We fit access control to pairs of doors in offices and public buildings, where both leaves must be held shut and must come free at once in an alarm. We need an electromagnetic lock for double doors: one magnet for each leaf, mounted under the frame head.

1. Hold each leaf against 2,750 N, both at once and with a warm coil, with nothing bent afterwards.
2. Work with our armature, one on each leaf: soft iron, 180 x 38 x 11 mm, flat within 0.02 mm, on a pivot bolt and with a kick-off plunger. We can centre it anywhere from 120 to 170 mm from the line where the leaves meet.
3. Run on 12 or 24 V DC, chosen on site, with a separate feed for each leaf out of the frame head. Draw no more than 600 mA a leaf at 12 V and 350 mA at 24 V.
4. Free the leaf when the supply is cut. After 1 s no more than 30 N may remain.
5. Relock at once or after a delay, chosen on site, of up to at least 7 s.
6. Show the state of each leaf to people below, and give the control panel a signal that drops if the armature stands off by 0.1 mm at either end.
7. Room: 560 mm along the head between the door closers; 40 mm across the head, adjustment included; 60 mm of drop below it.
8. Fix to timber with 5 mm wood screws. One fitter must be able to hang it and move it toward or away from the leaves by 2.5 mm each way. Mass up to 3 kg.
9. With the doors shut, nobody may take it off the frame with hand tools.
10. Dry rooms from 5 to 35 °C, energised day and night.
11. 20,000 a year.
12. We are a general electromechanical maker, with machining, sheet-metal work, casting, extrusion, moulding, heat treatment, finishing, label making, winding and circuit-board work in house or nearby, and the usual catalogue suppliers.

---

## What the doors ask of the magnets

Two leaves forced together pull 5,500 N sideways on the frame head, 2,750 N for each magnet.

The force of a magnet is B²A/2μ0. The armature's face leaves room for a core 153 mm long and 35 mm wide. Two 6 mm slots for the coil leave poles of 5.5, 12 and 5.5 mm, so A = 153 x 23 = 3,519 mm². For 2,750 N the mean field is 1.40 T.

The gap matters more than the iron's bulk. With about 0.016 mm of zinc and 0.02 mm of unevenness at each pole, the flux crosses 0.072 mm. That takes 1.40/μ0 x 0.072 mm = 80 ampere-turns. A warm coil gives an estimated 138, which leaves 58 for the iron.

## Where everything goes in 560 x 40 x 60 mm

| Question | Choice | Alternative | Why it loses |
|---|---|---|---|
| Magnet | One long E-shaped core a leaf | Round pot magnets in a row | Four of 38 mm fit the armature. With the same third of the face given to coils they have about 2,980 mm², and hold 2,330 N at 1.40 T |
| Control boards | Between the magnets | Behind them | Standoff, board and link headers stand 14 mm above the channel's floor; with 26.5 mm of bar and 6 mm of adjustment that makes 46.5 mm, over the 40 allowed |
| Body | One extruded channel | Bent sheet | The bends' inner radii foul the core's square corners, and the rebates and groove must be cut separately |
| Mounting | Separate plate, then the bar | Bar screwed straight to the frame | The fitter lines up 2.2 kg overhead, not a plate of 0.2 kg |
| Bolting | Through solid blocks | Across the open channel | 6 kN on a 3.35 mm wall, 9.5 mm above the floor, gives 760 MPa even if 40 mm of wall shares it |

From the middle outward, each half has a centre block, a board, a magnet and an end block. The bar is 500 mm long, with the magnets centred 149 mm from the middle.

## A core that holds hard and lets go

The core is one solid piece. Direct current needs no laminations, and all three poles can be ground in one plane. The price is eddy currents, which delay release by an estimated few tenths of a second.

The yoke is 5.5 mm thick, like each outer leg, since each carries half the flux. The core is of pure iron DT4E (entered in the program as DC01, the nearest grade), annealed after cutting to a coercivity of 48 A/m or less. Both holding force and release depend on that anneal, so each batch must be checked.

The poles stand 1.5 mm above the housing and 0.2 mm above the resin, so the armature lands on iron.

## One coil for two voltages

Each bobbin carries two windings of 325 turns and 50 ohm. Links put them in parallel for 12 V and in series for 24 V. Either way each takes about 0.235 A, and 650 x 0.235 = 153 ampere-turns cold. A single winding would need a converter or a wasteful resistor on one of the supplies.

A contact on the leaf would show only that the door is shut. I put a Hall switch in a slit at each end of one outer leg and wire the two in series, so that a gap at either end drops the signal.

## From poles to timber

- **Core to housing:** four M4 screws a magnet carry 2,750/4 = 690 N each, or 78 MPa in shear.
- **Housing to plate:** a tongue 1 mm proud runs along the plate. It bears 5,500/(500 x 1) = 11 MPa, a little more where the wire holes cut it.
- **Bolts:** the pull acts 21 mm from the plate and tips the bar about its edge, 11.5 mm from the bolts. That gives 2,750 x 21/11.5 = 5.0 kN for each half. The end bolt is nearer the magnet and takes about 60%, or 3.0 kN, under its preload of about 6 kN.
- **Frame screws:** ten sit near the edge that lifts, 18 mm from the other edge: 5,500 x 27/18/10 = 0.83 kN each.

The bolt draws its block onto the rear wall while M3 screws hold the block to the front wall. Play between them loads the lower screw, so the seats are milled to 36 mm for blocks of 35.95 mm.

## Keeping the key out

The bolts sit captive in the blocks, behind 4.2 mm holes that pass a 3 mm key but not a bolt. In each end block a set screw then runs down from the pole side and blocks the key. The shut door hides that screw and the covers.

## Pieces and how they are made

| Piece | Material | Process | What it asks of the shape |
|---|---|---|---|
| Housing, plate | 6061-T6 | Extrude, saw, mill, drill, tap (plate), anodise | One section along the bar; milled seats only where the fit is close |
| Four blocks | 6061-T6 | Extrude, saw, mill, tap, anodise | Simple steps; holes from few sides |
| Covers | 5052-H32 | Stamp, tumble, anodise | Flat, with 1 mm corners |
| Cores | Pure iron DT4E | Saw, slot, tap, anneal, grind, zinc plate | Straight slots; flat back and poles |
| Bobbins | PBT-GF30 | Injection mould with slides | Thin even walls, 0.6° of draft |
| Potting | Casting epoxy (bakelite in the program) | Pour and cure round the magnet | 1° of draft, flange at the parting line |
| Boards | FR4 | Etch, place, solder | Notches to lift out past lamp and grommet |
| Label, seal | PET film | Die cut | Rounded label corners |

At 20,000 a year, extrusion, stamping and moulding repay their tools. Wire, tape, Hall switches, screws, standoffs, lamps, bezels, grommets, headers and links are bought to standard sizes.

## Order of assembly

1. Wind and tape the bobbin, push it over the middle leg, add the Hall switches and leads, and pot the magnet.
2. Press the standoffs into the channel.
3. Stand the blocks in a jig with their bolts pushed back, lower the channel over them and screw them fast.
4. Snap in bezels, lamps and grommets; fit the magnets, then the boards; stick on label and seal.
5. On site, hang the plate by its two slots, line it up and fix it. Bolt on the bar, run down the set screws, wire it, set the links and close the covers.

## Check against the brief

1. **Hold 2,750 N: to be tested.** I expect about 2.75 kN at the stated flatness, with nothing to spare, so the poles need thinner zinc. The metal joints summed above pass (limits: about 370 MPa for the screws, 240 MPa for the tongue); the channel and the screws' grip in the timber need a pull test. At the largest seat play the lower block screws may see about 2.6 kN, close to their 2.9 kN proof load, and countersunk heads bear less, so the seats' tolerance must be tightened.
2. **Armature: met.** The 153 x 35 mm pole face lies within 180 x 38 mm, centred at 149 mm.
3. **Current: met at nominal voltage.** 12.5 W/2/12 V = 0.52 A. At 24 V the windings in series take 0.235 A and the board about 0.05 A, together 0.29 A. At 5 °C the 12 V draw nears 0.55 A, so the board's share must be measured. Each half has its own feed hole.
4. **Release: to be tested.** At 0.12 T of remaining field the poles keep 20 N.
5. **Delay: to be tested.** Settings are 0, 3, 6 and 9 s. After a brief release the longest may run short; the timer circuit, not in the model yet, must reset fully each time.
6. **State and signal: to be tested.** Each half has a red and green lamp; the signal should drop at about 0.07 mm.
7. **Room: met.** 500 mm long; 26.5 + 6 = 32.5 mm across; 42 + 6 + 2.6 = 50.6 mm of drop, lamp included.
8. **Fitting: met for travel and mass.** The slots allow 3 mm each way; one fitter holding up the 2.2 kg bar has to be tried. Mass is 2.4 kg: cores 1.4, housing 0.4, plate 0.2, the rest 0.4.
9. **Tampering: to be tested,** against prying and against a cut-down key in the 12.5 mm or so between bar and leaf. The end bolts are blocked. The centre bolts are not, and the front screws stay in reach; the two rear screws of each core would then carry 1,375 N each. Before release the centre bolts need set screws too, and all screws in reach pinned sockets.
10. **Climate: to be tested,** at 35 °C on 24 V, where the board runs hottest. Only the magnets are potted. The 138 ampere-turns assume a coil at about 47 °C, to be checked there too.
11. **Volume: not shown.** The processes suit it, but cycle times for 40,000 cores, coils and pottings a year must be worked out.
12. **Shop: met.** Every process is of the kinds listed.

design.py (build123d, millimetres) builds the pieces and their assembly, and ends with product, the parts list, where each made piece names the folder of its shop programs. Its other words: bodies: what moves as one, the first standing still; joins: how the copies of a body hold; cables: drawn only; order: each copy with the way it comes from, and how far; show: about six seconds of the product at work; stands: false if it is held, hung or bolted down; mounted: what a wall, door or bench holds; part_of: the larger machine; carries: the load of its use; yearly: how many are made in a year; spec: the ratings, loads, sizes and flows of such a product.

FILE: design.py
"""Double-door electromagnetic lock, 2 x 280 kgf, 12 or 24 V, with relock timers and status lamps.

It lies on its back: poles up, lamps toward -y, mounting plate toward +y. This is the frame's half of the set;
each door leaf takes a 180 x 38 x 11 soft-iron armature with a kick-off plunger, which is not drawn.
"""
from math import radians, tan

from build123d import *


LENGTH, WIDTH, HEIGHT = 500, 42, 25
EDGE_R = 0.4
PLAY, GAP = 0.1, 0.3  # between milled faces, and beside extruded, stamped or moulded ones
ALUMINIUM = "aluminium 6061-T6"

IRON = "steel DC01"
CORE_L, CORE_W, MID_LEG, SLOT_W, POLE_Z = 153, 35, 12, 6, 26.5
OUTER_LEG = (CORE_W - MID_LEG) / 2 - SLOT_W
YOKE_Z, SLIT_L, SLIT_W = 9.5, 6, 2

# Housing; the channel is milled to a close fit where the blocks sit, and elsewhere stays as extruded, its walls springing in on the cores
CHANNEL_W, FLANGE_W = CORE_W + GAP, 38
FLOOR, COVER_T, LEAD_IN = 4, 2, 0.5
WALL, REBATE_W, LEDGE_Z = (WIDTH - CHANNEL_W) / 2, FLANGE_W + 2 * GAP, HEIGHT - COVER_T
FLANGE_Z = LEDGE_Z + GAP  # of blocks and potting
COVER_R = 1  # a blanking punch wants round corners
LAMP_X, LAMP_Z, LAMP_HOLE = 35, 16, 6.5
PORT_Z, PORT_D = 14, 8  # for the supply and status wires, opposite the lamps
GROMMET_BORE, GROMMET_D, GROMMET_RIM = 6, 11, 1.5
MAGNET_SCREW_X, MAGNET_SCREW_Z = (100, 200), 13

# Mounting plate
PLATE_T = 6
TONGUE_Z, TONGUE_W, TONGUE_H = 19, 2.5, 1  # the pull bears on its underside
FRAME_SCREW_X, FRAME_SCREW_Z = (18, 54, 164, 200, 236), 7  # 7 d apart, by the bolts and by the edge that the pull lifts
ADJUST_X, ADJUST_Z, ADJUST_W, ADJUST_TRAVEL = 110, 9.5, 6, 6  # it is hung by two slots and slid up to the armatures
FRAME_HOLE, FRAME_SINK, PLATE_PORT_D = 5.5, 10.5, GROMMET_D + 1  # for 5 mm wood screws and the grommets

# Cross-recessed countersunk screws to ISO 7046, by thread
HEAD_D, SINK_D, CLEAR_D = {3: 5.5, 4: 8.4}, {3: 6.3, 4: 9.4}, {3: 3.4, 4: 4.5}
PITCH = {3: 0.5, 4: 0.7, 5: 0.8}
SCREW_L, BOARD_SCREW_L = 8, 6

# Blocks; "IN" is measured from the face that looks to the bar's end or to its middle
BLOCK_L, BLOCK_LIP, CENTRE_X = 12.5, 2, GAP / 2
SEAT_W, SEAT_R, SEAT_PLAY = 36, 7, 0.05  # so close that a bolt beds its block on the rear wall without straining the block screws
SEAT_L, BLOCK_W = 2 * (CENTRE_X + BLOCK_L + GAP + SEAT_R), SEAT_W - SEAT_PLAY
BOLT_IN, BOLT_Z, KEY_HOLE = 6, 13.5, 4.2  # passes a 3 mm hex key
BOLT_L, BOLT_HOLE, BOLT_BORE, BOLT_SEAT_Y = 30, 5.8, 10, -3.7
SCREW_IN, SCREW_Z, COVER_SCREW_IN = 10, (7, 20), 7
THREAD_DEPTH, DRILL_DEPTH = 6, 8
TAMPER_Y, TAMPER_MOUTH = -12, 5.2
TAMPER_SUNK, TAMPER_L, MOUTH_DEPTH = 0.25, 16, 1.5

# Coil and potting: two windings of 325 turns and 50 ohm take 0.235 A each, for 152 ampere-turns cold and 138 warm
MAGNET_X, RESIN_Z, RESIN_RIM, RESIN_DRAFT = 149, 26.3, 1.5, 1
MAGNET_L = 2 * (LENGTH / 2 - BLOCK_L - GAP - MAGNET_X)
RESIN_FOOT_Z = FLOOR + 1  # room for the stubs of pour cup and riser, so that the magnet seats on its ground back alone
BOBBIN_H, BOBBIN_WALL, BOBBIN_PLAY, BOBBIN_END_PLAY, BOBBIN_DRAFT = 14.3, 1.1, 0.2, 0.5, 0.6
BOBBIN_L = CORE_L + 2 * (SLOT_W + BOBBIN_END_PLAY - 2 * BOBBIN_PLAY)
GATE_W, GATE_STUB = 6, 0.6  # the bobbin is gated at both ends of its top flange, beyond the core
WINDING_T, TAPE_T = 3.6, 0.2  # 14 layers of 48 turns and three of tape, in a room 4.5 deep
WINDING_OUT = BOBBIN_PLAY + BOBBIN_WALL + WINDING_T
LEAD_D, LEAD_Z, LEAD_PITCH, JOINT_X = 1, 20, 2, 84  # the insulated leads are soldered on inside the resin
HALL_L, HALL_W, HALL_T, HALL_LEG, HALL_LEG_L, HALL_PITCH = 3, 4, 1.5, 0.5, 5, 1.27  # flat TO-92
HALL_X, HALL_Y, HALL_Z = CORE_L / 2 - 1, (CORE_W - OUTER_LEG) / 2, LEAD_Z - (SLIT_W - HALL_T) / 2

# Board; on it, +x points to the magnet
COVER_END = MAGNET_X - MAGNET_L / 2
BOARD_X = (CENTRE_X + BLOCK_L + COVER_END) / 2
BOARD_L, BOARD_W, BOARD_T, BOARD_R = 47.5, 34.5, 1.6, 1
BOARD_Z, STANDOFF_D, BOARD_HOLES, BOARD_HOLE = 8, 4.2, [(-8, 0), (19.7, 0)], 3.2
NOTCH_X, NOTCH_L, NOTCH_DEPTH = LAMP_X - BOARD_X, 12, 7  # it lifts out past lamp and grommet
COIL_SOCKET, HALL_SOCKET, LAMP_SOCKET = (20, -10), (20, 9), (5.1, 5.8)
VOLTAGE_HEADER, DELAY_HEADER = (15.5, -10), (7.5, -10)
HEADER_PITCH, HEADER_PIN, HEADER_HOLE, LINK_H, LINK_GRIP = 2.54, 0.64, 1, 6, 0.04

# Lamp and labels
BEZEL_D, BEZEL_RIM, LED_D, LED_SUNK = 8, 1, 5, 6
BEZEL_L, BEZEL_BARB, BEZEL_SLIT = 8.5, 0.35, 0.8
LED_FLANGE_D, LED_FLANGE_T, LED_LEG, LED_PITCH = 5.8, 1, 4, 2.54
LABEL_AT, LABEL_L, LABEL_H, LABEL_R, LABEL_T, SEAL_D = (-98, 12), 38, 16, 1, 0.1, 10

FRONT = Plane.XZ.offset(WIDTH / 2)
REAR = Plane((0, WIDTH / 2, 0), x_dir=(-1, 0, 0), z_dir=(0, 1, 0))
UPRIGHT = (Align.CENTER, Align.MIN)
STANDING = (Align.CENTER, Align.CENTER, Align.MIN)
HANGING = (Align.CENTER, Align.CENTER, Align.MAX)


def both(xs, zs):
    """Places on either side of the middle, from left to right."""
    return [(x, z) for x in sorted(side * x for side in (-1, 1) for x in xs) for z in zs]


def row(count, pitch):
    return [(i - (count - 1) / 2) * pitch for i in range(count)]


BOLTS = both((CENTRE_X + BOLT_IN, LENGTH / 2 - BOLT_IN), [BOLT_Z])
SEATS = [(x, 0) for x in row(3, LENGTH / 2)]  # one for both centre blocks, and half a one at each end
BLOCK_SCREWS = both((CENTRE_X + SCREW_IN, LENGTH / 2 - SCREW_IN), SCREW_Z)
COVER_SCREW_X = CENTRE_X + COVER_SCREW_IN
MAGNET_SCREWS = both(MAGNET_SCREW_X, [MAGNET_SCREW_Z])
LAMPS, PORTS = both([LAMP_X], [LAMP_Z]), both([LAMP_X], [PORT_Z])
FRAME_SCREWS, ADJUST_SLOTS = both(FRAME_SCREW_X, [FRAME_SCREW_Z]), both([ADJUST_X], [ADJUST_Z])
STANDOFFS = [(side * (BOARD_X + x), side * y) for side in (-1, 1) for x, y in BOARD_HOLES]
CORE_HOLES = [(x - MAGNET_X, MAGNET_SCREW_Z) for x in MAGNET_SCREW_X]


def housing_section():
    with BuildSketch() as section:
        Rectangle(WIDTH, HEIGHT, align=UPRIGHT)
        fillet(section.vertices(), EDGE_R)
        with Locations((0, FLOOR)):
            Rectangle(CHANNEL_W, HEIGHT, align=UPRIGHT, mode=Mode.SUBTRACT)
        with Locations((0, LEDGE_Z)):
            Rectangle(REBATE_W, COVER_T, align=UPRIGHT, mode=Mode.SUBTRACT)
        chamfer(section.vertices().group_by(Axis.Y)[-3].sort_by(Axis.X)[1:3], LEAD_IN)
        with Locations((WIDTH / 2, TONGUE_Z)):
            Rectangle(2 * (TONGUE_H + GAP), TONGUE_W + GAP, align=UPRIGHT, mode=Mode.SUBTRACT)
    return section.sketch


def make_housing():
    with BuildPart() as housing:
        extrude(Plane.YZ * housing_section(), LENGTH / 2, both=True)
        with BuildSketch(Plane.XY.offset(FLOOR)), Locations(*SEATS):
            RectangleRounded(SEAT_L, SEAT_W, SEAT_R)
        extrude(amount=HEIGHT, mode=Mode.SUBTRACT)
        with Locations(FRONT):
            with Locations(*BOLTS):
                Hole(KEY_HOLE / 2, WALL)
            with Locations(*LAMPS):
                Hole(LAMP_HOLE / 2, WALL)
            with Locations(*BLOCK_SCREWS):
                CounterSinkHole(CLEAR_D[3] / 2, SINK_D[3] / 2, WALL, 90)
        with Locations(FRONT, REAR), Locations(*MAGNET_SCREWS):
            CounterSinkHole(CLEAR_D[4] / 2, SINK_D[4] / 2, WALL, 90)
        with Locations(REAR):
            with Locations(*BOLTS):
                Hole(BOLT_HOLE / 2, WALL)
            with Locations(*PORTS):
                Hole(PORT_D / 2, WALL)
        with Locations(*STANDOFFS):
            Hole(STANDOFF_D / 2)
    return housing.part


def plate_section():
    with BuildSketch() as section:
        Rectangle(PLATE_T, HEIGHT, align=Align.MIN)
        fillet(section.vertices(), EDGE_R)
        with Locations((0, TONGUE_Z)):
            Rectangle(2 * TONGUE_H, TONGUE_W, align=UPRIGHT)
    return section.sketch


def make_mounting_plate():
    with BuildPart() as plate:
        extrude(Plane.YZ * plate_section(), LENGTH / 2, both=True)
        with Locations(Plane.XZ):
            with Locations(*BOLTS):
                Hole(5 / 2)  # M5
            with Locations(*PORTS):
                Hole(PLATE_PORT_D / 2)
            with Locations(*FRAME_SCREWS):
                CounterSinkHole(FRAME_HOLE / 2, FRAME_SINK / 2, PLATE_T, 90)
        for width, depth, taper in ((ADJUST_W, PLATE_T, 0), (FRAME_SINK, (FRAME_SINK - ADJUST_W) / 2, 45)):
            with BuildSketch(Plane.XZ.reverse()), Locations(*[(x, -z) for x, z in ADJUST_SLOTS]):
                SlotCenterToCenter(ADJUST_TRAVEL, width, rotation=90)
            extrude(amount=depth, taper=taper, mode=Mode.SUBTRACT)
    return plate.part


def block_section(hand, centre):
    """It runs from x = 0 toward hand. A centre block has a seat for the cover."""
    with BuildSketch() as section:
        with Locations((hand * BLOCK_L / 2, FLOOR)):
            Rectangle(BLOCK_L, HEIGHT - FLOOR, align=UPRIGHT)
        if centre:
            with Locations((hand * (BLOCK_LIP + BLOCK_L / 2), LEDGE_Z)):
                Rectangle(BLOCK_L, COVER_T, align=UPRIGHT, mode=Mode.SUBTRACT)
        fillet(section.vertices().group_by(Axis.Y)[-1], EDGE_R)
    return section.sketch


def block(hand, centre):
    with BuildPart() as piece:
        extrude(Plane.XZ * block_section(hand, centre), FLANGE_W / 2, both=True)
        with Locations((0, -WIDTH / 2, 0), (0, WIDTH / 2, 0)):
            Box(2 * BLOCK_L, WIDTH - BLOCK_W, FLANGE_Z, align=STANDING, mode=Mode.SUBTRACT)
        with Locations(Plane.XZ.offset(BLOCK_W / 2)):
            with Locations((hand * BOLT_IN, BOLT_Z)):
                CounterBoreHole(BOLT_HOLE / 2, BOLT_BORE / 2, BLOCK_W / 2 + BOLT_SEAT_Y)
            with Locations(*[(hand * SCREW_IN, z) for z in SCREW_Z]):
                CounterBoreHole((3 - PITCH[3]) / 2, 3 / 2, THREAD_DEPTH, DRILL_DEPTH)  # M3
        if centre:
            with Locations((hand * COVER_SCREW_IN, 0, LEDGE_Z)):
                Hole(3 / 2, LEDGE_Z - BOLT_Z)  # M3
        else:
            with Locations((hand * BOLT_IN, TAMPER_Y, HEIGHT)):
                CounterBoreHole(4 / 2, TAMPER_MOUTH / 2, MOUTH_DEPTH, HEIGHT - BOLT_Z)  # M4
    return piece.part


def make_left_end_block():
    return block(1, centre=False)


def make_right_end_block():
    return block(-1, centre=False)


def make_left_centre_block():
    return block(-1, centre=True)


def make_right_centre_block():
    return block(1, centre=True)


def cover_outline():
    """Its origin lies under the screw."""
    start = CENTRE_X + BLOCK_LIP
    with BuildSketch() as outline, Locations(((start + COVER_END) / 2 - COVER_SCREW_X, 0)):
        RectangleRounded(COVER_END - start - 2 * GAP, FLANGE_W, COVER_R)
    return outline.sketch


def make_cover():
    with BuildPart() as cover:
        extrude(cover_outline(), COVER_T)
        with Locations((0, 0, COVER_T)):
            CounterSinkHole(CLEAR_D[3] / 2, SINK_D[3] / 2, COVER_T, 90)
    return cover.part


def core_section():
    with BuildSketch() as section:
        with Locations((0, FLOOR)):
            Rectangle(CORE_W, POLE_Z - FLOOR, align=UPRIGHT)
        with Locations(*both([(MID_LEG + SLOT_W) / 2], [YOKE_Z])):
            Rectangle(SLOT_W, HEIGHT, align=UPRIGHT, mode=Mode.SUBTRACT)
    return section.sketch


def make_core():
    # One solid E, as direct current allows, so that the three poles are ground in one plane
    with BuildPart() as core:
        extrude(Plane.YZ * core_section(), CORE_L / 2, both=True)
        with Locations(Plane.XZ.offset(CORE_W / 2), Plane.XZ.offset(-CORE_W / 2)), Locations(*CORE_HOLES):
            Hole(4 / 2, OUTER_LEG + SLOT_W / 2)  # M4
        with BuildSketch(Plane.XZ.offset(-CORE_W / 2)), Locations(*both([CORE_L / 2], [LEAD_Z])):  # for the Hall switches
            SlotOverall(2 * SLIT_L, SLIT_W)
        extrude(amount=OUTER_LEG, mode=Mode.SUBTRACT)
    return core.part


def round_leg(offset):
    """The outline of the middle leg, grown by offset, and at the ends by the bobbin's further play."""
    with BuildSketch() as outline:
        RectangleRounded(CORE_L + 2 * (offset + BOBBIN_END_PLAY - BOBBIN_PLAY), MID_LEG + 2 * offset, offset)
    return outline.sketch


def winding_room():
    """What lies between the bobbin's flanges, which thin toward their long edges."""
    rise = CORE_W / 2 * tan(radians(BOBBIN_DRAFT))
    with BuildPart() as room:
        with BuildSketch(Plane.YZ):
            low, high = BOBBIN_WALL, BOBBIN_H - BOBBIN_WALL
            Polygon((0, low), (CORE_W / 2, low - rise), (CORE_W / 2, high + rise), (0, high), align=None)
            mirror(about=Plane.YZ)
        extrude(amount=MAGNET_L / 2, both=True)
        extrude(round_leg(BOBBIN_PLAY + BOBBIN_WALL), BOBBIN_H, mode=Mode.SUBTRACT)
        fillet(room.edges(Select.NEW), EDGE_R)
    return room.part


def make_bobbin():
    with BuildPart() as bobbin:
        extrude(round_leg(SLOT_W - BOBBIN_PLAY), BOBBIN_H)
        add(winding_room(), mode=Mode.SUBTRACT)
        with BuildSketch(Plane.XY.offset(BOBBIN_H).reverse()):
            RectangleRounded(CORE_L + 2 * BOBBIN_END_PLAY, MID_LEG + 2 * BOBBIN_PLAY, EDGE_R)
        extrude(amount=BOBBIN_H, taper=-BOBBIN_DRAFT, mode=Mode.SUBTRACT)
    return bobbin.part


def make_winding():
    with BuildPart() as winding:
        extrude(round_leg(WINDING_OUT), BOBBIN_H)
        add(winding_room(), mode=Mode.INTERSECT)
        with BuildSketch(Plane.YZ.offset(-JOINT_X)), Locations((0, LEAD_Z - YOKE_Z)), GridLocations(LEAD_PITCH, 0, 4, 1):
            Circle(LEAD_D / 2)
        extrude(amount=JOINT_X - CORE_L / 2 - SLOT_W / 2)
    return winding.part


def make_coil_tape():
    with BuildPart() as tape:
        extrude(round_leg(WINDING_OUT + TAPE_T), BOBBIN_H)
        add(winding_room(), mode=Mode.INTERSECT)
        add(make_winding(), mode=Mode.SUBTRACT)
    return tape.part


def make_hall_switch():
    """One lies in a slit across each end of an outer leg, and the two are in series: 30 to 50 mT with the armature
    seated, under 15 mT once a gap of 0.07 opens at that end. Its legs, from -y to +y, are supply, ground and output."""
    with BuildPart() as switch:
        Box(HALL_L, HALL_W, HALL_T, align=(Align.MIN, Align.CENTER, Align.CENTER))
        with BuildSketch(Plane.YZ), GridLocations(HALL_PITCH, 0, 3, 1):
            Circle(HALL_LEG / 2)
        extrude(amount=-HALL_LEG_L)
    return switch.part


def potted_shape():
    """The outside of the resin, drafted both ways from the underside of its flange."""
    parting = Plane.XY.offset(FLANGE_Z)
    with BuildPart() as shape:
        for length, top in ((MAGNET_L, HEIGHT), (CORE_L + 2 * RESIN_RIM, RESIN_Z)):
            with BuildSketch(parting):
                Rectangle(length, FLANGE_W)
            extrude(amount=top - FLANGE_Z, taper=RESIN_DRAFT)
        with BuildSketch(parting.reverse()):
            Rectangle(MAGNET_L, CORE_W)
        extrude(amount=FLANGE_Z - RESIN_FOOT_Z, taper=RESIN_DRAFT)
    return shape.part


def potted_parts(lead_length=MAGNET_L / 2):
    """The room that is kept from the resin: the core with its threads plugged, the taped coil, the sensors' wiring and the leads."""
    with BuildPart() as parts:
        extrude(Plane.YZ * core_section(), CORE_L / 2, both=True)
        with Locations((0, 0, YOKE_Z)):  # resin also runs into the gaps under 1 mm round the coil
            Box(CORE_L, CORE_W, BOBBIN_H, align=STANDING)
        add(Pos(0, 0, YOKE_Z) * make_bobbin())
        with Locations((0, 0, YOKE_Z + BOBBIN_H)):  # the bobbin's gate stubs at their largest; resin fills what they leave
            Box(BOBBIN_L + 2 * GATE_STUB, GATE_W + 2 * GAP, BOBBIN_WALL, align=HANGING)
        extrude(Plane.XY.offset(YOKE_Z) * round_leg(WINDING_OUT + TAPE_T), BOBBIN_H)
        with Locations((0, HALL_Y + HALL_W / 2, LEAD_Z)):
            Box(2 * JOINT_X, HALL_W + SLOT_W / 2, SLIT_W, align=(Align.CENTER, Align.MAX, Align.CENTER))
        with BuildSketch(Plane.YZ):
            with Locations((0, LEAD_Z)), GridLocations(LEAD_PITCH, 0, 4, 1):
                Circle(LEAD_D / 2)
            with Locations((HALL_Y, LEAD_Z)):
                SlotCenterToCenter(2 * HALL_PITCH, LEAD_D)
        extrude(amount=-lead_length)
    return parts.part


def make_potting():
    with BuildPart() as potting:
        add(potted_shape())
        add(potted_parts(), mode=Mode.SUBTRACT)
    return potting.part


def board_outline():
    with BuildSketch() as outline:
        Rectangle(BOARD_L, BOARD_W)
        with Locations((NOTCH_X, 0)), GridLocations(0, BOARD_W, 1, 2):
            Rectangle(NOTCH_L, 2 * NOTCH_DEPTH, mode=Mode.SUBTRACT)
        fillet(outline.vertices(), BOARD_R)
    return outline.sketch


def make_board():
    with BuildPart() as board:
        extrude(board_outline(), BOARD_T)
        with Locations(*BOARD_HOLES):
            Hole(BOARD_HOLE / 2)
        with Locations(VOLTAGE_HEADER, DELAY_HEADER), GridLocations(0, HEADER_PITCH, 1, 4):
            Hole(HEADER_HOLE / 2)
    return board.part


def make_standoff():
    with BuildPart() as standoff:
        Cylinder(STANDOFF_D / 2, BOARD_Z, align=STANDING)
        Hole(3 / 2)  # M3
    return standoff.part


def make_pin_header():
    with BuildPart() as header:
        Box(HEADER_PITCH, 4 * HEADER_PITCH, HEADER_PITCH, align=STANDING)
        with GridLocations(0, HEADER_PITCH, 1, 4):
            Box(HEADER_PIN, HEADER_PIN, HEADER_PITCH + LINK_H, align=STANDING)
            Box(HEADER_PIN, HEADER_PIN, 3, align=HANGING)
    return header.part


def make_link():
    """Voltage: two links put the windings in parallel for 12 V, one in the middle puts them in series for 24 V.
    Delay: taking off one link, the other or both gives 3, 6 or 9 s."""
    with BuildPart() as link:
        Box(HEADER_PITCH, 2 * HEADER_PITCH - PLAY, LINK_H, align=STANDING)
        with GridLocations(0, HEADER_PITCH, 1, 2):
            Box(HEADER_PIN - LINK_GRIP, HEADER_PIN, LINK_H, align=STANDING, mode=Mode.SUBTRACT)
    return link.part


def make_bezel():
    """Its rim lies on z = 0; four fingers catch behind the wall and close round the lamp's flange."""
    bore, neck, end = (LED_D + PLAY) / 2, (LAMP_HOLE - PLAY) / 2, BEZEL_RIM - BEZEL_L
    barb = LAMP_HOLE / 2 + BEZEL_BARB
    with BuildPart() as bezel:
        with BuildSketch(Plane.XZ) as half:
            Polygon((bore, BEZEL_RIM), (bore, -LED_SUNK - GAP), (LED_FLANGE_D / 2, end), (neck, end), (barb, -LED_SUNK),
                    (barb, -WALL), (neck, -WALL), (neck, 0), (BEZEL_D / 2, 0), (BEZEL_D / 2, BEZEL_RIM), align=None)
            fillet(half.vertices().group_by(Axis.Y)[-1].sort_by(Axis.X)[-1], 0.7 * BEZEL_RIM)
        revolve(axis=Axis.Z)
        with Locations((0, 0, -LED_SUNK)):
            Cylinder(LED_FLANGE_D / 2, LED_FLANGE_T, align=STANDING, mode=Mode.SUBTRACT)
        with PolarLocations(0, 2, angular_range=180):
            Box(BEZEL_D, BEZEL_SLIT, BEZEL_L, align=HANGING, mode=Mode.SUBTRACT)
    return bezel.part


def make_grommet():
    with BuildPart() as grommet:
        with Locations((0, 0, GROMMET_RIM), (0, 0, -WALL)):
            Cylinder(GROMMET_D / 2, GROMMET_RIM, align=HANGING)
        Cylinder(PORT_D / 2, WALL, align=HANGING)
        Hole(GROMMET_BORE / 2)
    return grommet.part


def make_lamp():
    """A 5 mm LED with a red and a green die, back to back."""
    with BuildPart() as lamp:
        Cylinder(LED_FLANGE_D / 2, LED_FLANGE_T, align=STANDING)
        Cylinder(LED_D / 2, 8.6, align=STANDING)
        fillet(lamp.edges().sort_by(Axis.Z)[-1], LED_D / 2 - PLAY)
        with GridLocations(LED_PITCH, 0, 2, 1):
            Box(0.5, 0.5, LED_LEG, align=HANGING)
    return lamp.part

def make_label():
    with BuildPart() as label:
        with BuildSketch():
            RectangleRounded(LABEL_L, LABEL_H, LABEL_R)
        extrude(amount=LABEL_T)
    return label.part


def make_seal():
    with BuildPart() as seal:
        Cylinder(SEAL_D / 2, LABEL_T, align=STANDING)
    return seal.part


def cross_recess(d):
    with BuildPart() as recess:
        with BuildSketch(Plane.XZ, Plane.YZ):
            Polygon((-0.55 * d, 0), (-0.15 * d, -0.55 * d), (0.15 * d, -0.55 * d), (0.55 * d, 0), align=None)
        extrude(amount=0.12 * d, both=True)
    return recess.part


def countersunk_screw(d):
    head, sink = HEAD_D[d] / 2, SINK_D[d] / 2
    with BuildPart() as screw:
        with BuildSketch(Plane.XZ):
            Polygon((0, 0), (0, -SCREW_L), (d / 2, -SCREW_L), (d / 2, d / 2 - sink), (head, head - sink), (head, 0), align=None)
        revolve(axis=Axis.Z)
        add(cross_recess(d), mode=Mode.SUBTRACT)
    return screw.part


def make_board_screw():
    head_d, head_h = 5.6, 2.4
    with BuildPart() as screw:
        Cylinder(head_d / 2, head_h, align=STANDING)
        fillet(screw.edges().sort_by(Axis.Z)[-1], head_h / 2)
        Cylinder(3 / 2, BOARD_SCREW_L, align=HANGING)
        add(Pos(0, 0, head_h) * cross_recess(3), mode=Mode.SUBTRACT)
    return screw.part


def make_small_screw():
    return countersunk_screw(3)


def make_magnet_screw():
    return countersunk_screw(4)


def make_mounting_bolt():
    with BuildPart() as bolt:
        Cylinder(9.5 / 2, 2.75, align=STANDING)
        fillet(bolt.edges().sort_by(Axis.Z)[-1], 2.3)
        Cylinder(5 / 2, BOLT_L, align=HANGING)
        with BuildSketch(bolt.faces().sort_by(Axis.Z)[-1]):
            RegularPolygon(3 / 2, 6, major_radius=False)
        extrude(amount=-2, mode=Mode.SUBTRACT)
    return bolt.part


def make_tamper_screw():
    """Tightened on the floor of the bore in front of an end bolt's head, it keeps the key out."""
    with BuildPart() as screw:
        Cylinder(4 / 2, TAMPER_L, align=HANGING)
        chamfer(screw.edges().sort_by(Axis.Z)[0], 0.5)
        with BuildSketch():
            RegularPolygon(2 / 2, 6, major_radius=False)
        extrude(amount=-2.5, mode=Mode.SUBTRACT)
    return screw.part


HALVES = [Rot(0, 0, 180), Rot(0, 0, 0)]  # left, right
MAGNETS = [half * Pos(MAGNET_X, 0, 0) for half in HALVES]
BOARDS = [half * Pos(BOARD_X, 0, BOARD_Z) for half in HALVES]
HALLS = [Pos(-HALL_X, HALL_Y, HALL_Z), Pos(HALL_X, HALL_Y, HALL_Z) * Rot(0, 0, 180)]  # in a magnet: inner, outer
LAMP_SEATS = [FRONT.location * Pos(x, z, -LED_SUNK) for x, z in LAMPS]

if __name__ == "__main__":
    front, rear, small_screw, magnet_screw = FRONT.location, REAR.location, make_small_screw(), make_magnet_screw()
    headers = [board * Pos(*at, BOARD_T) for board in BOARDS for at in (VOLTAGE_HEADER, DELAY_HEADER)]
    assembly = Compound(children=[
        Location() * make_housing(),  # Housing-1
        Pos(0, WIDTH / 2, 0) * make_mounting_plate(),  # Mounting plate-1
        Pos(-LENGTH / 2, 0, 0) * make_left_end_block(),  # Left end block-1
        Pos(-CENTRE_X, 0, 0) * make_left_centre_block(),  # Left centre block-1
        Pos(CENTRE_X, 0, 0) * make_right_centre_block(),  # Right centre block-1
        Pos(LENGTH / 2, 0, 0) * make_right_end_block(),  # Right end block-1
        *[half * Pos(COVER_SCREW_X, 0, LEDGE_Z) * make_cover() for half in HALVES],  # Cover
        *[magnet * make_core() for magnet in MAGNETS],  # Core
        *[magnet * Pos(0, 0, YOKE_Z) * make_bobbin() for magnet in MAGNETS],  # Bobbin
        *[magnet * Pos(0, 0, YOKE_Z) * make_winding() for magnet in MAGNETS],  # Winding
        *[magnet * Pos(0, 0, YOKE_Z) * make_coil_tape() for magnet in MAGNETS],  # Coil tape
        *[magnet * hall * make_hall_switch() for magnet in MAGNETS for hall in HALLS],  # Hall switch
        *[magnet * make_potting() for magnet in MAGNETS],  # Potting
        *[board * make_board() for board in BOARDS],  # Board
        *[Pos(at) * make_standoff() for at in STANDOFFS],  # Standoff
        *[Pos(*at, BOARD_Z + BOARD_T) * make_board_screw() for at in STANDOFFS],  # Board screw
        *[header * make_pin_header() for header in headers],  # Pin header
        *[header * Pos(0, y, HEADER_PITCH) * make_link() for header in headers for y in row(2, 2 * HEADER_PITCH)],  # Link
        *[front * Pos(at) * make_bezel() for at in LAMPS],  # Bezel
        *[rear * Pos(at) * make_grommet() for at in PORTS],  # Grommet
        *[seat * make_lamp() for seat in LAMP_SEATS],  # Lamp
        *[front * Pos(at) * small_screw for at in BLOCK_SCREWS],  # Small screw
        *[half * Pos(COVER_SCREW_X, 0, HEIGHT) * small_screw for half in HALVES],  # Small screw
        *[wall * Pos(at) * magnet_screw for wall in (front, rear) for at in MAGNET_SCREWS],  # Magnet screw
        *[Pos(x, BOLT_SEAT_Y, z) * Rot(90, 0, 0) * make_mounting_bolt() for x, z in BOLTS],  # Mounting bolt
        *[Pos(x, TAMPER_Y, HEIGHT - TAMPER_SUNK) * make_tamper_screw() for x, _ in (BOLTS[0], BOLTS[-1])],  # Tamper screw
        front * Pos(LABEL_AT) * make_label(),  # Label-1
        front * Pos(MAGNET_SCREWS[0]) * make_seal(),  # Seal sticker-1
    ])

UP, DOWN, FORE, AFT, LEFT, RIGHT = [0, 0, 1], [0, 0, -1], [0, -1, 0], [0, 1, 0], [-1, 0, 0], [1, 0, 0]
BLOCKS = ["Left end block", "Left centre block", "Right centre block", "Right end block"]


def copies(piece, first, last):
    return [f"{piece}-{n}" for n in range(first, last + 1)]


def put(what, way, travel, **more):
    return {"put": [what] if isinstance(what, str) else what, "from": way, "travel": travel, **more}


def made(name, material, finish, **more):
    return {name: {"folder": name.lower().replace(" ", "_"), "material": material, "finish": finish, **more}}


def screw_data(d):
    thread = {"male": True, "d": d, "pitch": PITCH[d], "from": [0, 0, (d - SINK_D[d]) / 2], "to": [0, 0, -SCREW_L]}
    return {"bought": f"ISO 7046-2 M{d}x{SCREW_L} cross-recessed countersunk screw, class 8.8, with locking patch",
            "material": "steel", "finish": "nickel", "threads": [thread]}


def wire(d, colour, *points):
    return {"d": d, "finish": f"{colour} plastic", "through": [["bar", list(place.position), way] for place, way in points]}


def wires(magnet, board, lamp, inward, outward):
    """Leads from coil, sensors and lamp to their sockets. The sensors share their supply, and the inner one's output is
    the outer one's ground, so the outer one pulls the bond signal low only while both are on."""
    def pins(at, count):
        return [(board * Pos(at[0], at[1] + y, BOARD_T), DOWN) for y in row(count, LEAD_PITCH)]

    def at(x, y, z=LEAD_Z):
        return magnet * Pos(x, y, z), inward

    def legs(hall, way):
        return [(magnet * hall * Pos(-HALL_LEG_L, y, 0), way) for y in row(3, HALL_PITCH)]

    def past_coil(z):
        return [at(x, beside, z) for x in (tip, 0, -HALL_X)]

    face, tip, beside = -MAGNET_L / 2, HALL_X + HALL_LEG_L, (MID_LEG + SLOT_W + WINDING_OUT + TAPE_T) / 2
    (inner_plus, inner_ground, inner_out), (outer_plus, outer_ground, outer_out) = legs(HALLS[0], inward), legs(HALLS[1], outward)
    plus, ground, bond = ([at(face, HALL_Y + y), pin] for y, pin in zip(row(3, HALL_PITCH), pins(HALL_SOCKET, 3)))
    low, middle, high = (LEAD_Z + z for z in row(3, 0.6))
    far, bend = HALL_Y + HALL_PITCH, 2  # two thin wires cross over the inner sensor's legs to the far side
    return [*[wire(LEAD_D, "blue", at(-JOINT_X, y), at(face, y), pin) for y, pin in zip(row(4, LEAD_PITCH), pins(COIL_SOCKET, 4))],
            wire(0.8, "red", inner_plus, *plus), wire(0.8, "black", inner_ground, *ground),
            wire(0.5, "red", outer_plus, *past_coil(low), inner_plus),
            wire(0.5, "white", outer_ground, *past_coil(high), at(bend - tip, far, high), inner_out),
            wire(0.5, "yellow", outer_out, *past_coil(middle), at(bend - tip, beside, high), at(-bend - tip, far, high), at(-JOINT_X, far), *bond),
            *[wire(0.8, "orange", (lamp * Pos(x, 0, -LED_LEG), AFT), pin) for x, pin in zip(row(2, LED_PITCH), pins(LAMP_SOCKET, 2))]]


def half_groups(n, inward, outward):
    coil = [{"put": [f"Bobbin-{n}"]}, *[{"put": [f"{name}-{n}"], "in_place": "wound"} for name in ("Winding", "Coil tape")]]
    return [{"group": f"magnet {n}", "steps": [
                {"put": [f"Core-{n}"]}, {"group": f"coil {n}", "steps": coil}, put(f"@coil {n}", UP, 25),
                put(f"Hall switch-{2 * n - 1}", inward, 15), put(f"Hall switch-{2 * n}", outward, 15),
                {"put": [f"Potting-{n}"], "in_place": "poured"}]},
            {"group": f"board {n}", "steps": [
                {"put": [f"Board-{n}"]}, put(copies("Pin header", 2 * n - 1, 2 * n), UP, 10),
                *[put(link, UP, 10) for link in copies("Link", 4 * n - 3, 4 * n)]]}]


product = {
    "name": "Double-door electromagnetic lock, 2 x 280 kgf",
    "yearly": 20000,
    "part_of": "locking set with an armature on each door leaf",
    "pieces": {
        **{name: data for piece in ["Housing", "Mounting plate", *BLOCKS]
           for name, data in made(piece, ALUMINIUM, "anodised aluminium").items()},
        **made("Cover", "aluminium 5052-H32", "anodised aluminium"),
        **made("Core", IRON, "zinc steel"),
        **made("Bobbin", "PBT-GF30", "white plastic"),
        **made("Potting", "bakelite", "black plastic"),
        **made("Board", "FR4", "green plastic"),
        **made("Label", "PET", "#dcdcdc plastic"),
        **made("Seal sticker", "PET", "#dcdcdc plastic"),
        "Winding": {"bought": "enamelled copper wire 0.224 grade 1, wound as a coil of 2 x 325 turns, 12 V 5.7 W", "material": "copper", "finish": "copper", "grams": 80},
        "Coil tape": {"bought": "polyester insulating tape 12 x 0.06, three turns", "material": "PET", "finish": "yellow plastic", "grams": 1.3},
        "Hall switch": {"bought": "omnipolar Hall switch, on at 20 mT and off at 15 mT, open drain 25 mA, 3 to 24 V", "material": "plastic", "finish": "black plastic", "grams": 0.2},
        "Pin header": {"bought": "pin header 1 x 4, pitch 2.54", "material": "PBT with brass pins", "finish": "black plastic", "grams": 0.3},
        "Link": {"bought": "jumper link 2.54, 3 A", "material": "plastic", "finish": "black plastic", "grams": 0.1},
        "Lamp": {"bought": "LED 5 two-colour, red and green back to back", "finish": "#8c8c8c plastic"},
        "Bezel": {"bought": f"snap-in panel clip for a 5 mm LED and a {LAMP_HOLE} hole", "material": "PA6", "finish": "black plastic", "grams": 0.2},
        "Grommet": {"bought": "open grommet 6 x 8 x 11 for a wall of 3 to 3.5 mm", "material": "rubber EPDM", "finish": "black rubber", "grams": 0.3},
        "Standoff": {"bought": f"STANDOFF M3x{BOARD_Z}", "finish": "zinc steel"},
        "Board screw": {"bought": f"ISO7045 M3x{BOARD_SCREW_L}", "finish": "zinc steel"},
        "Small screw": screw_data(3),
        "Magnet screw": screw_data(4),
        "Mounting bolt": {"bought": f"ISO7380 M5x{BOLT_L} with locking patch", "finish": "blackened steel"},
        "Tamper screw": {"bought": f"ISO4026 M4x{TAMPER_L}", "finish": "blackened steel"},
    },
    "bodies": {"bar": []},
    "joins": [
        *[[f"{a}-{n}", f"{b}-{n}", how] for n in (1, 2) for a, b, how in [
            ("Winding", "Bobbin", "tie"), ("Coil tape", "Winding", "glue"), ("Potting", "Core", "overmould"),
            ("Potting", "Bobbin", "overmould"), ("Potting", "Coil tape", "overmould"), ("Lamp", "Bezel", "snap")]],
        *[[f"Hall switch-{n}", f"Core-{(n + 1) // 2}", "glue"] for n in range(1, 5)],
        *[[standoff, "Housing-1", "press"] for standoff in copies("Standoff", 1, 4)],
        *[[f"Pin header-{n}", f"Board-{(n + 1) // 2}", "solder"] for n in range(1, 5)],
        *[[f"Link-{n}", f"Pin header-{(n + 1) // 2}", "press"] for n in range(1, 9)],  # spring contacts, moved by hand
        *[[f"{name}-{n}", "Housing-1", "snap"] for name in ("Bezel", "Grommet") for n in (1, 2)],
        ["Label-1", "Housing-1", "glue"], ["Seal sticker-1", "Magnet screw-1", "glue"],  # both stick to wall and screw head
    ],
    # Coil, sensor and lamp leads end in plugs, and the building's wires come in by the grommets; neither is drawn
    "cables": [lead for half in zip(MAGNETS, BOARDS, LAMP_SEATS, (RIGHT, LEFT), (LEFT, RIGHT)) for lead in wires(*half)],
    "order": [
        *half_groups(1, RIGHT, LEFT), *half_groups(2, LEFT, RIGHT),
        {"group": "channel", "steps": [{"put": ["Housing-1"]}, put(copies("Standoff", 1, 4), DOWN, 10)]},
        *[put(f"{name}-1", UP, 30) for name in BLOCKS], put(copies("Mounting bolt", 1, 4), FORE, 50),
        # The blocks stand in a jig, their bolts pushed back into the bores, while the channel goes over them
        put("@channel", DOWN, 30, aside={bolt: [0, -10, 0] for bolt in copies("Mounting bolt", 1, 4)}),
        put(copies("Small screw", 1, 8), FORE, 15),
        put(copies("Bezel", 1, 2), FORE, 10), put(copies("Lamp", 1, 2), AFT, 12), put(copies("Grommet", 1, 2), AFT, 10),
        put("@magnet 1", UP, 30), put("@magnet 2", UP, 30),
        put(copies("Magnet screw", 1, 4), FORE, 15), put(copies("Magnet screw", 5, 8), AFT, 15),
        put("@board 1", UP, 30), put("@board 2", UP, 30), put(copies("Board screw", 1, 4), UP, 25),
        put(["Label-1", "Seal sticker-1"], FORE, 5),
        # On site the plate is screwed to the frame first, and the bolts are run into it through the key holes
        put("Mounting plate-1", AFT, 15), put(copies("Tamper screw", 1, 2), UP, 20),
        put(copies("Cover", 1, 2), UP, 10), put(copies("Small screw", 9, 10), UP, 15),
    ],
    "show": [{"light": False, "seconds": 1}, {"light": True, "seconds": 2}, {"light": False, "seconds": 1}, {"light": True, "seconds": 2}],
    "carries": [{"on": [core], "newtons": 2750, "way": UP} for core in copies("Core", 1, 2)],
    "stands": False,
    "mounted": ["Mounting plate-1"],
    "spec": {"size": [LENGTH, None, POLE_Z], "grams": 2400, "volts": 12, "watts": 12.5},  # or 24 V, from a fused low-voltage supply
}
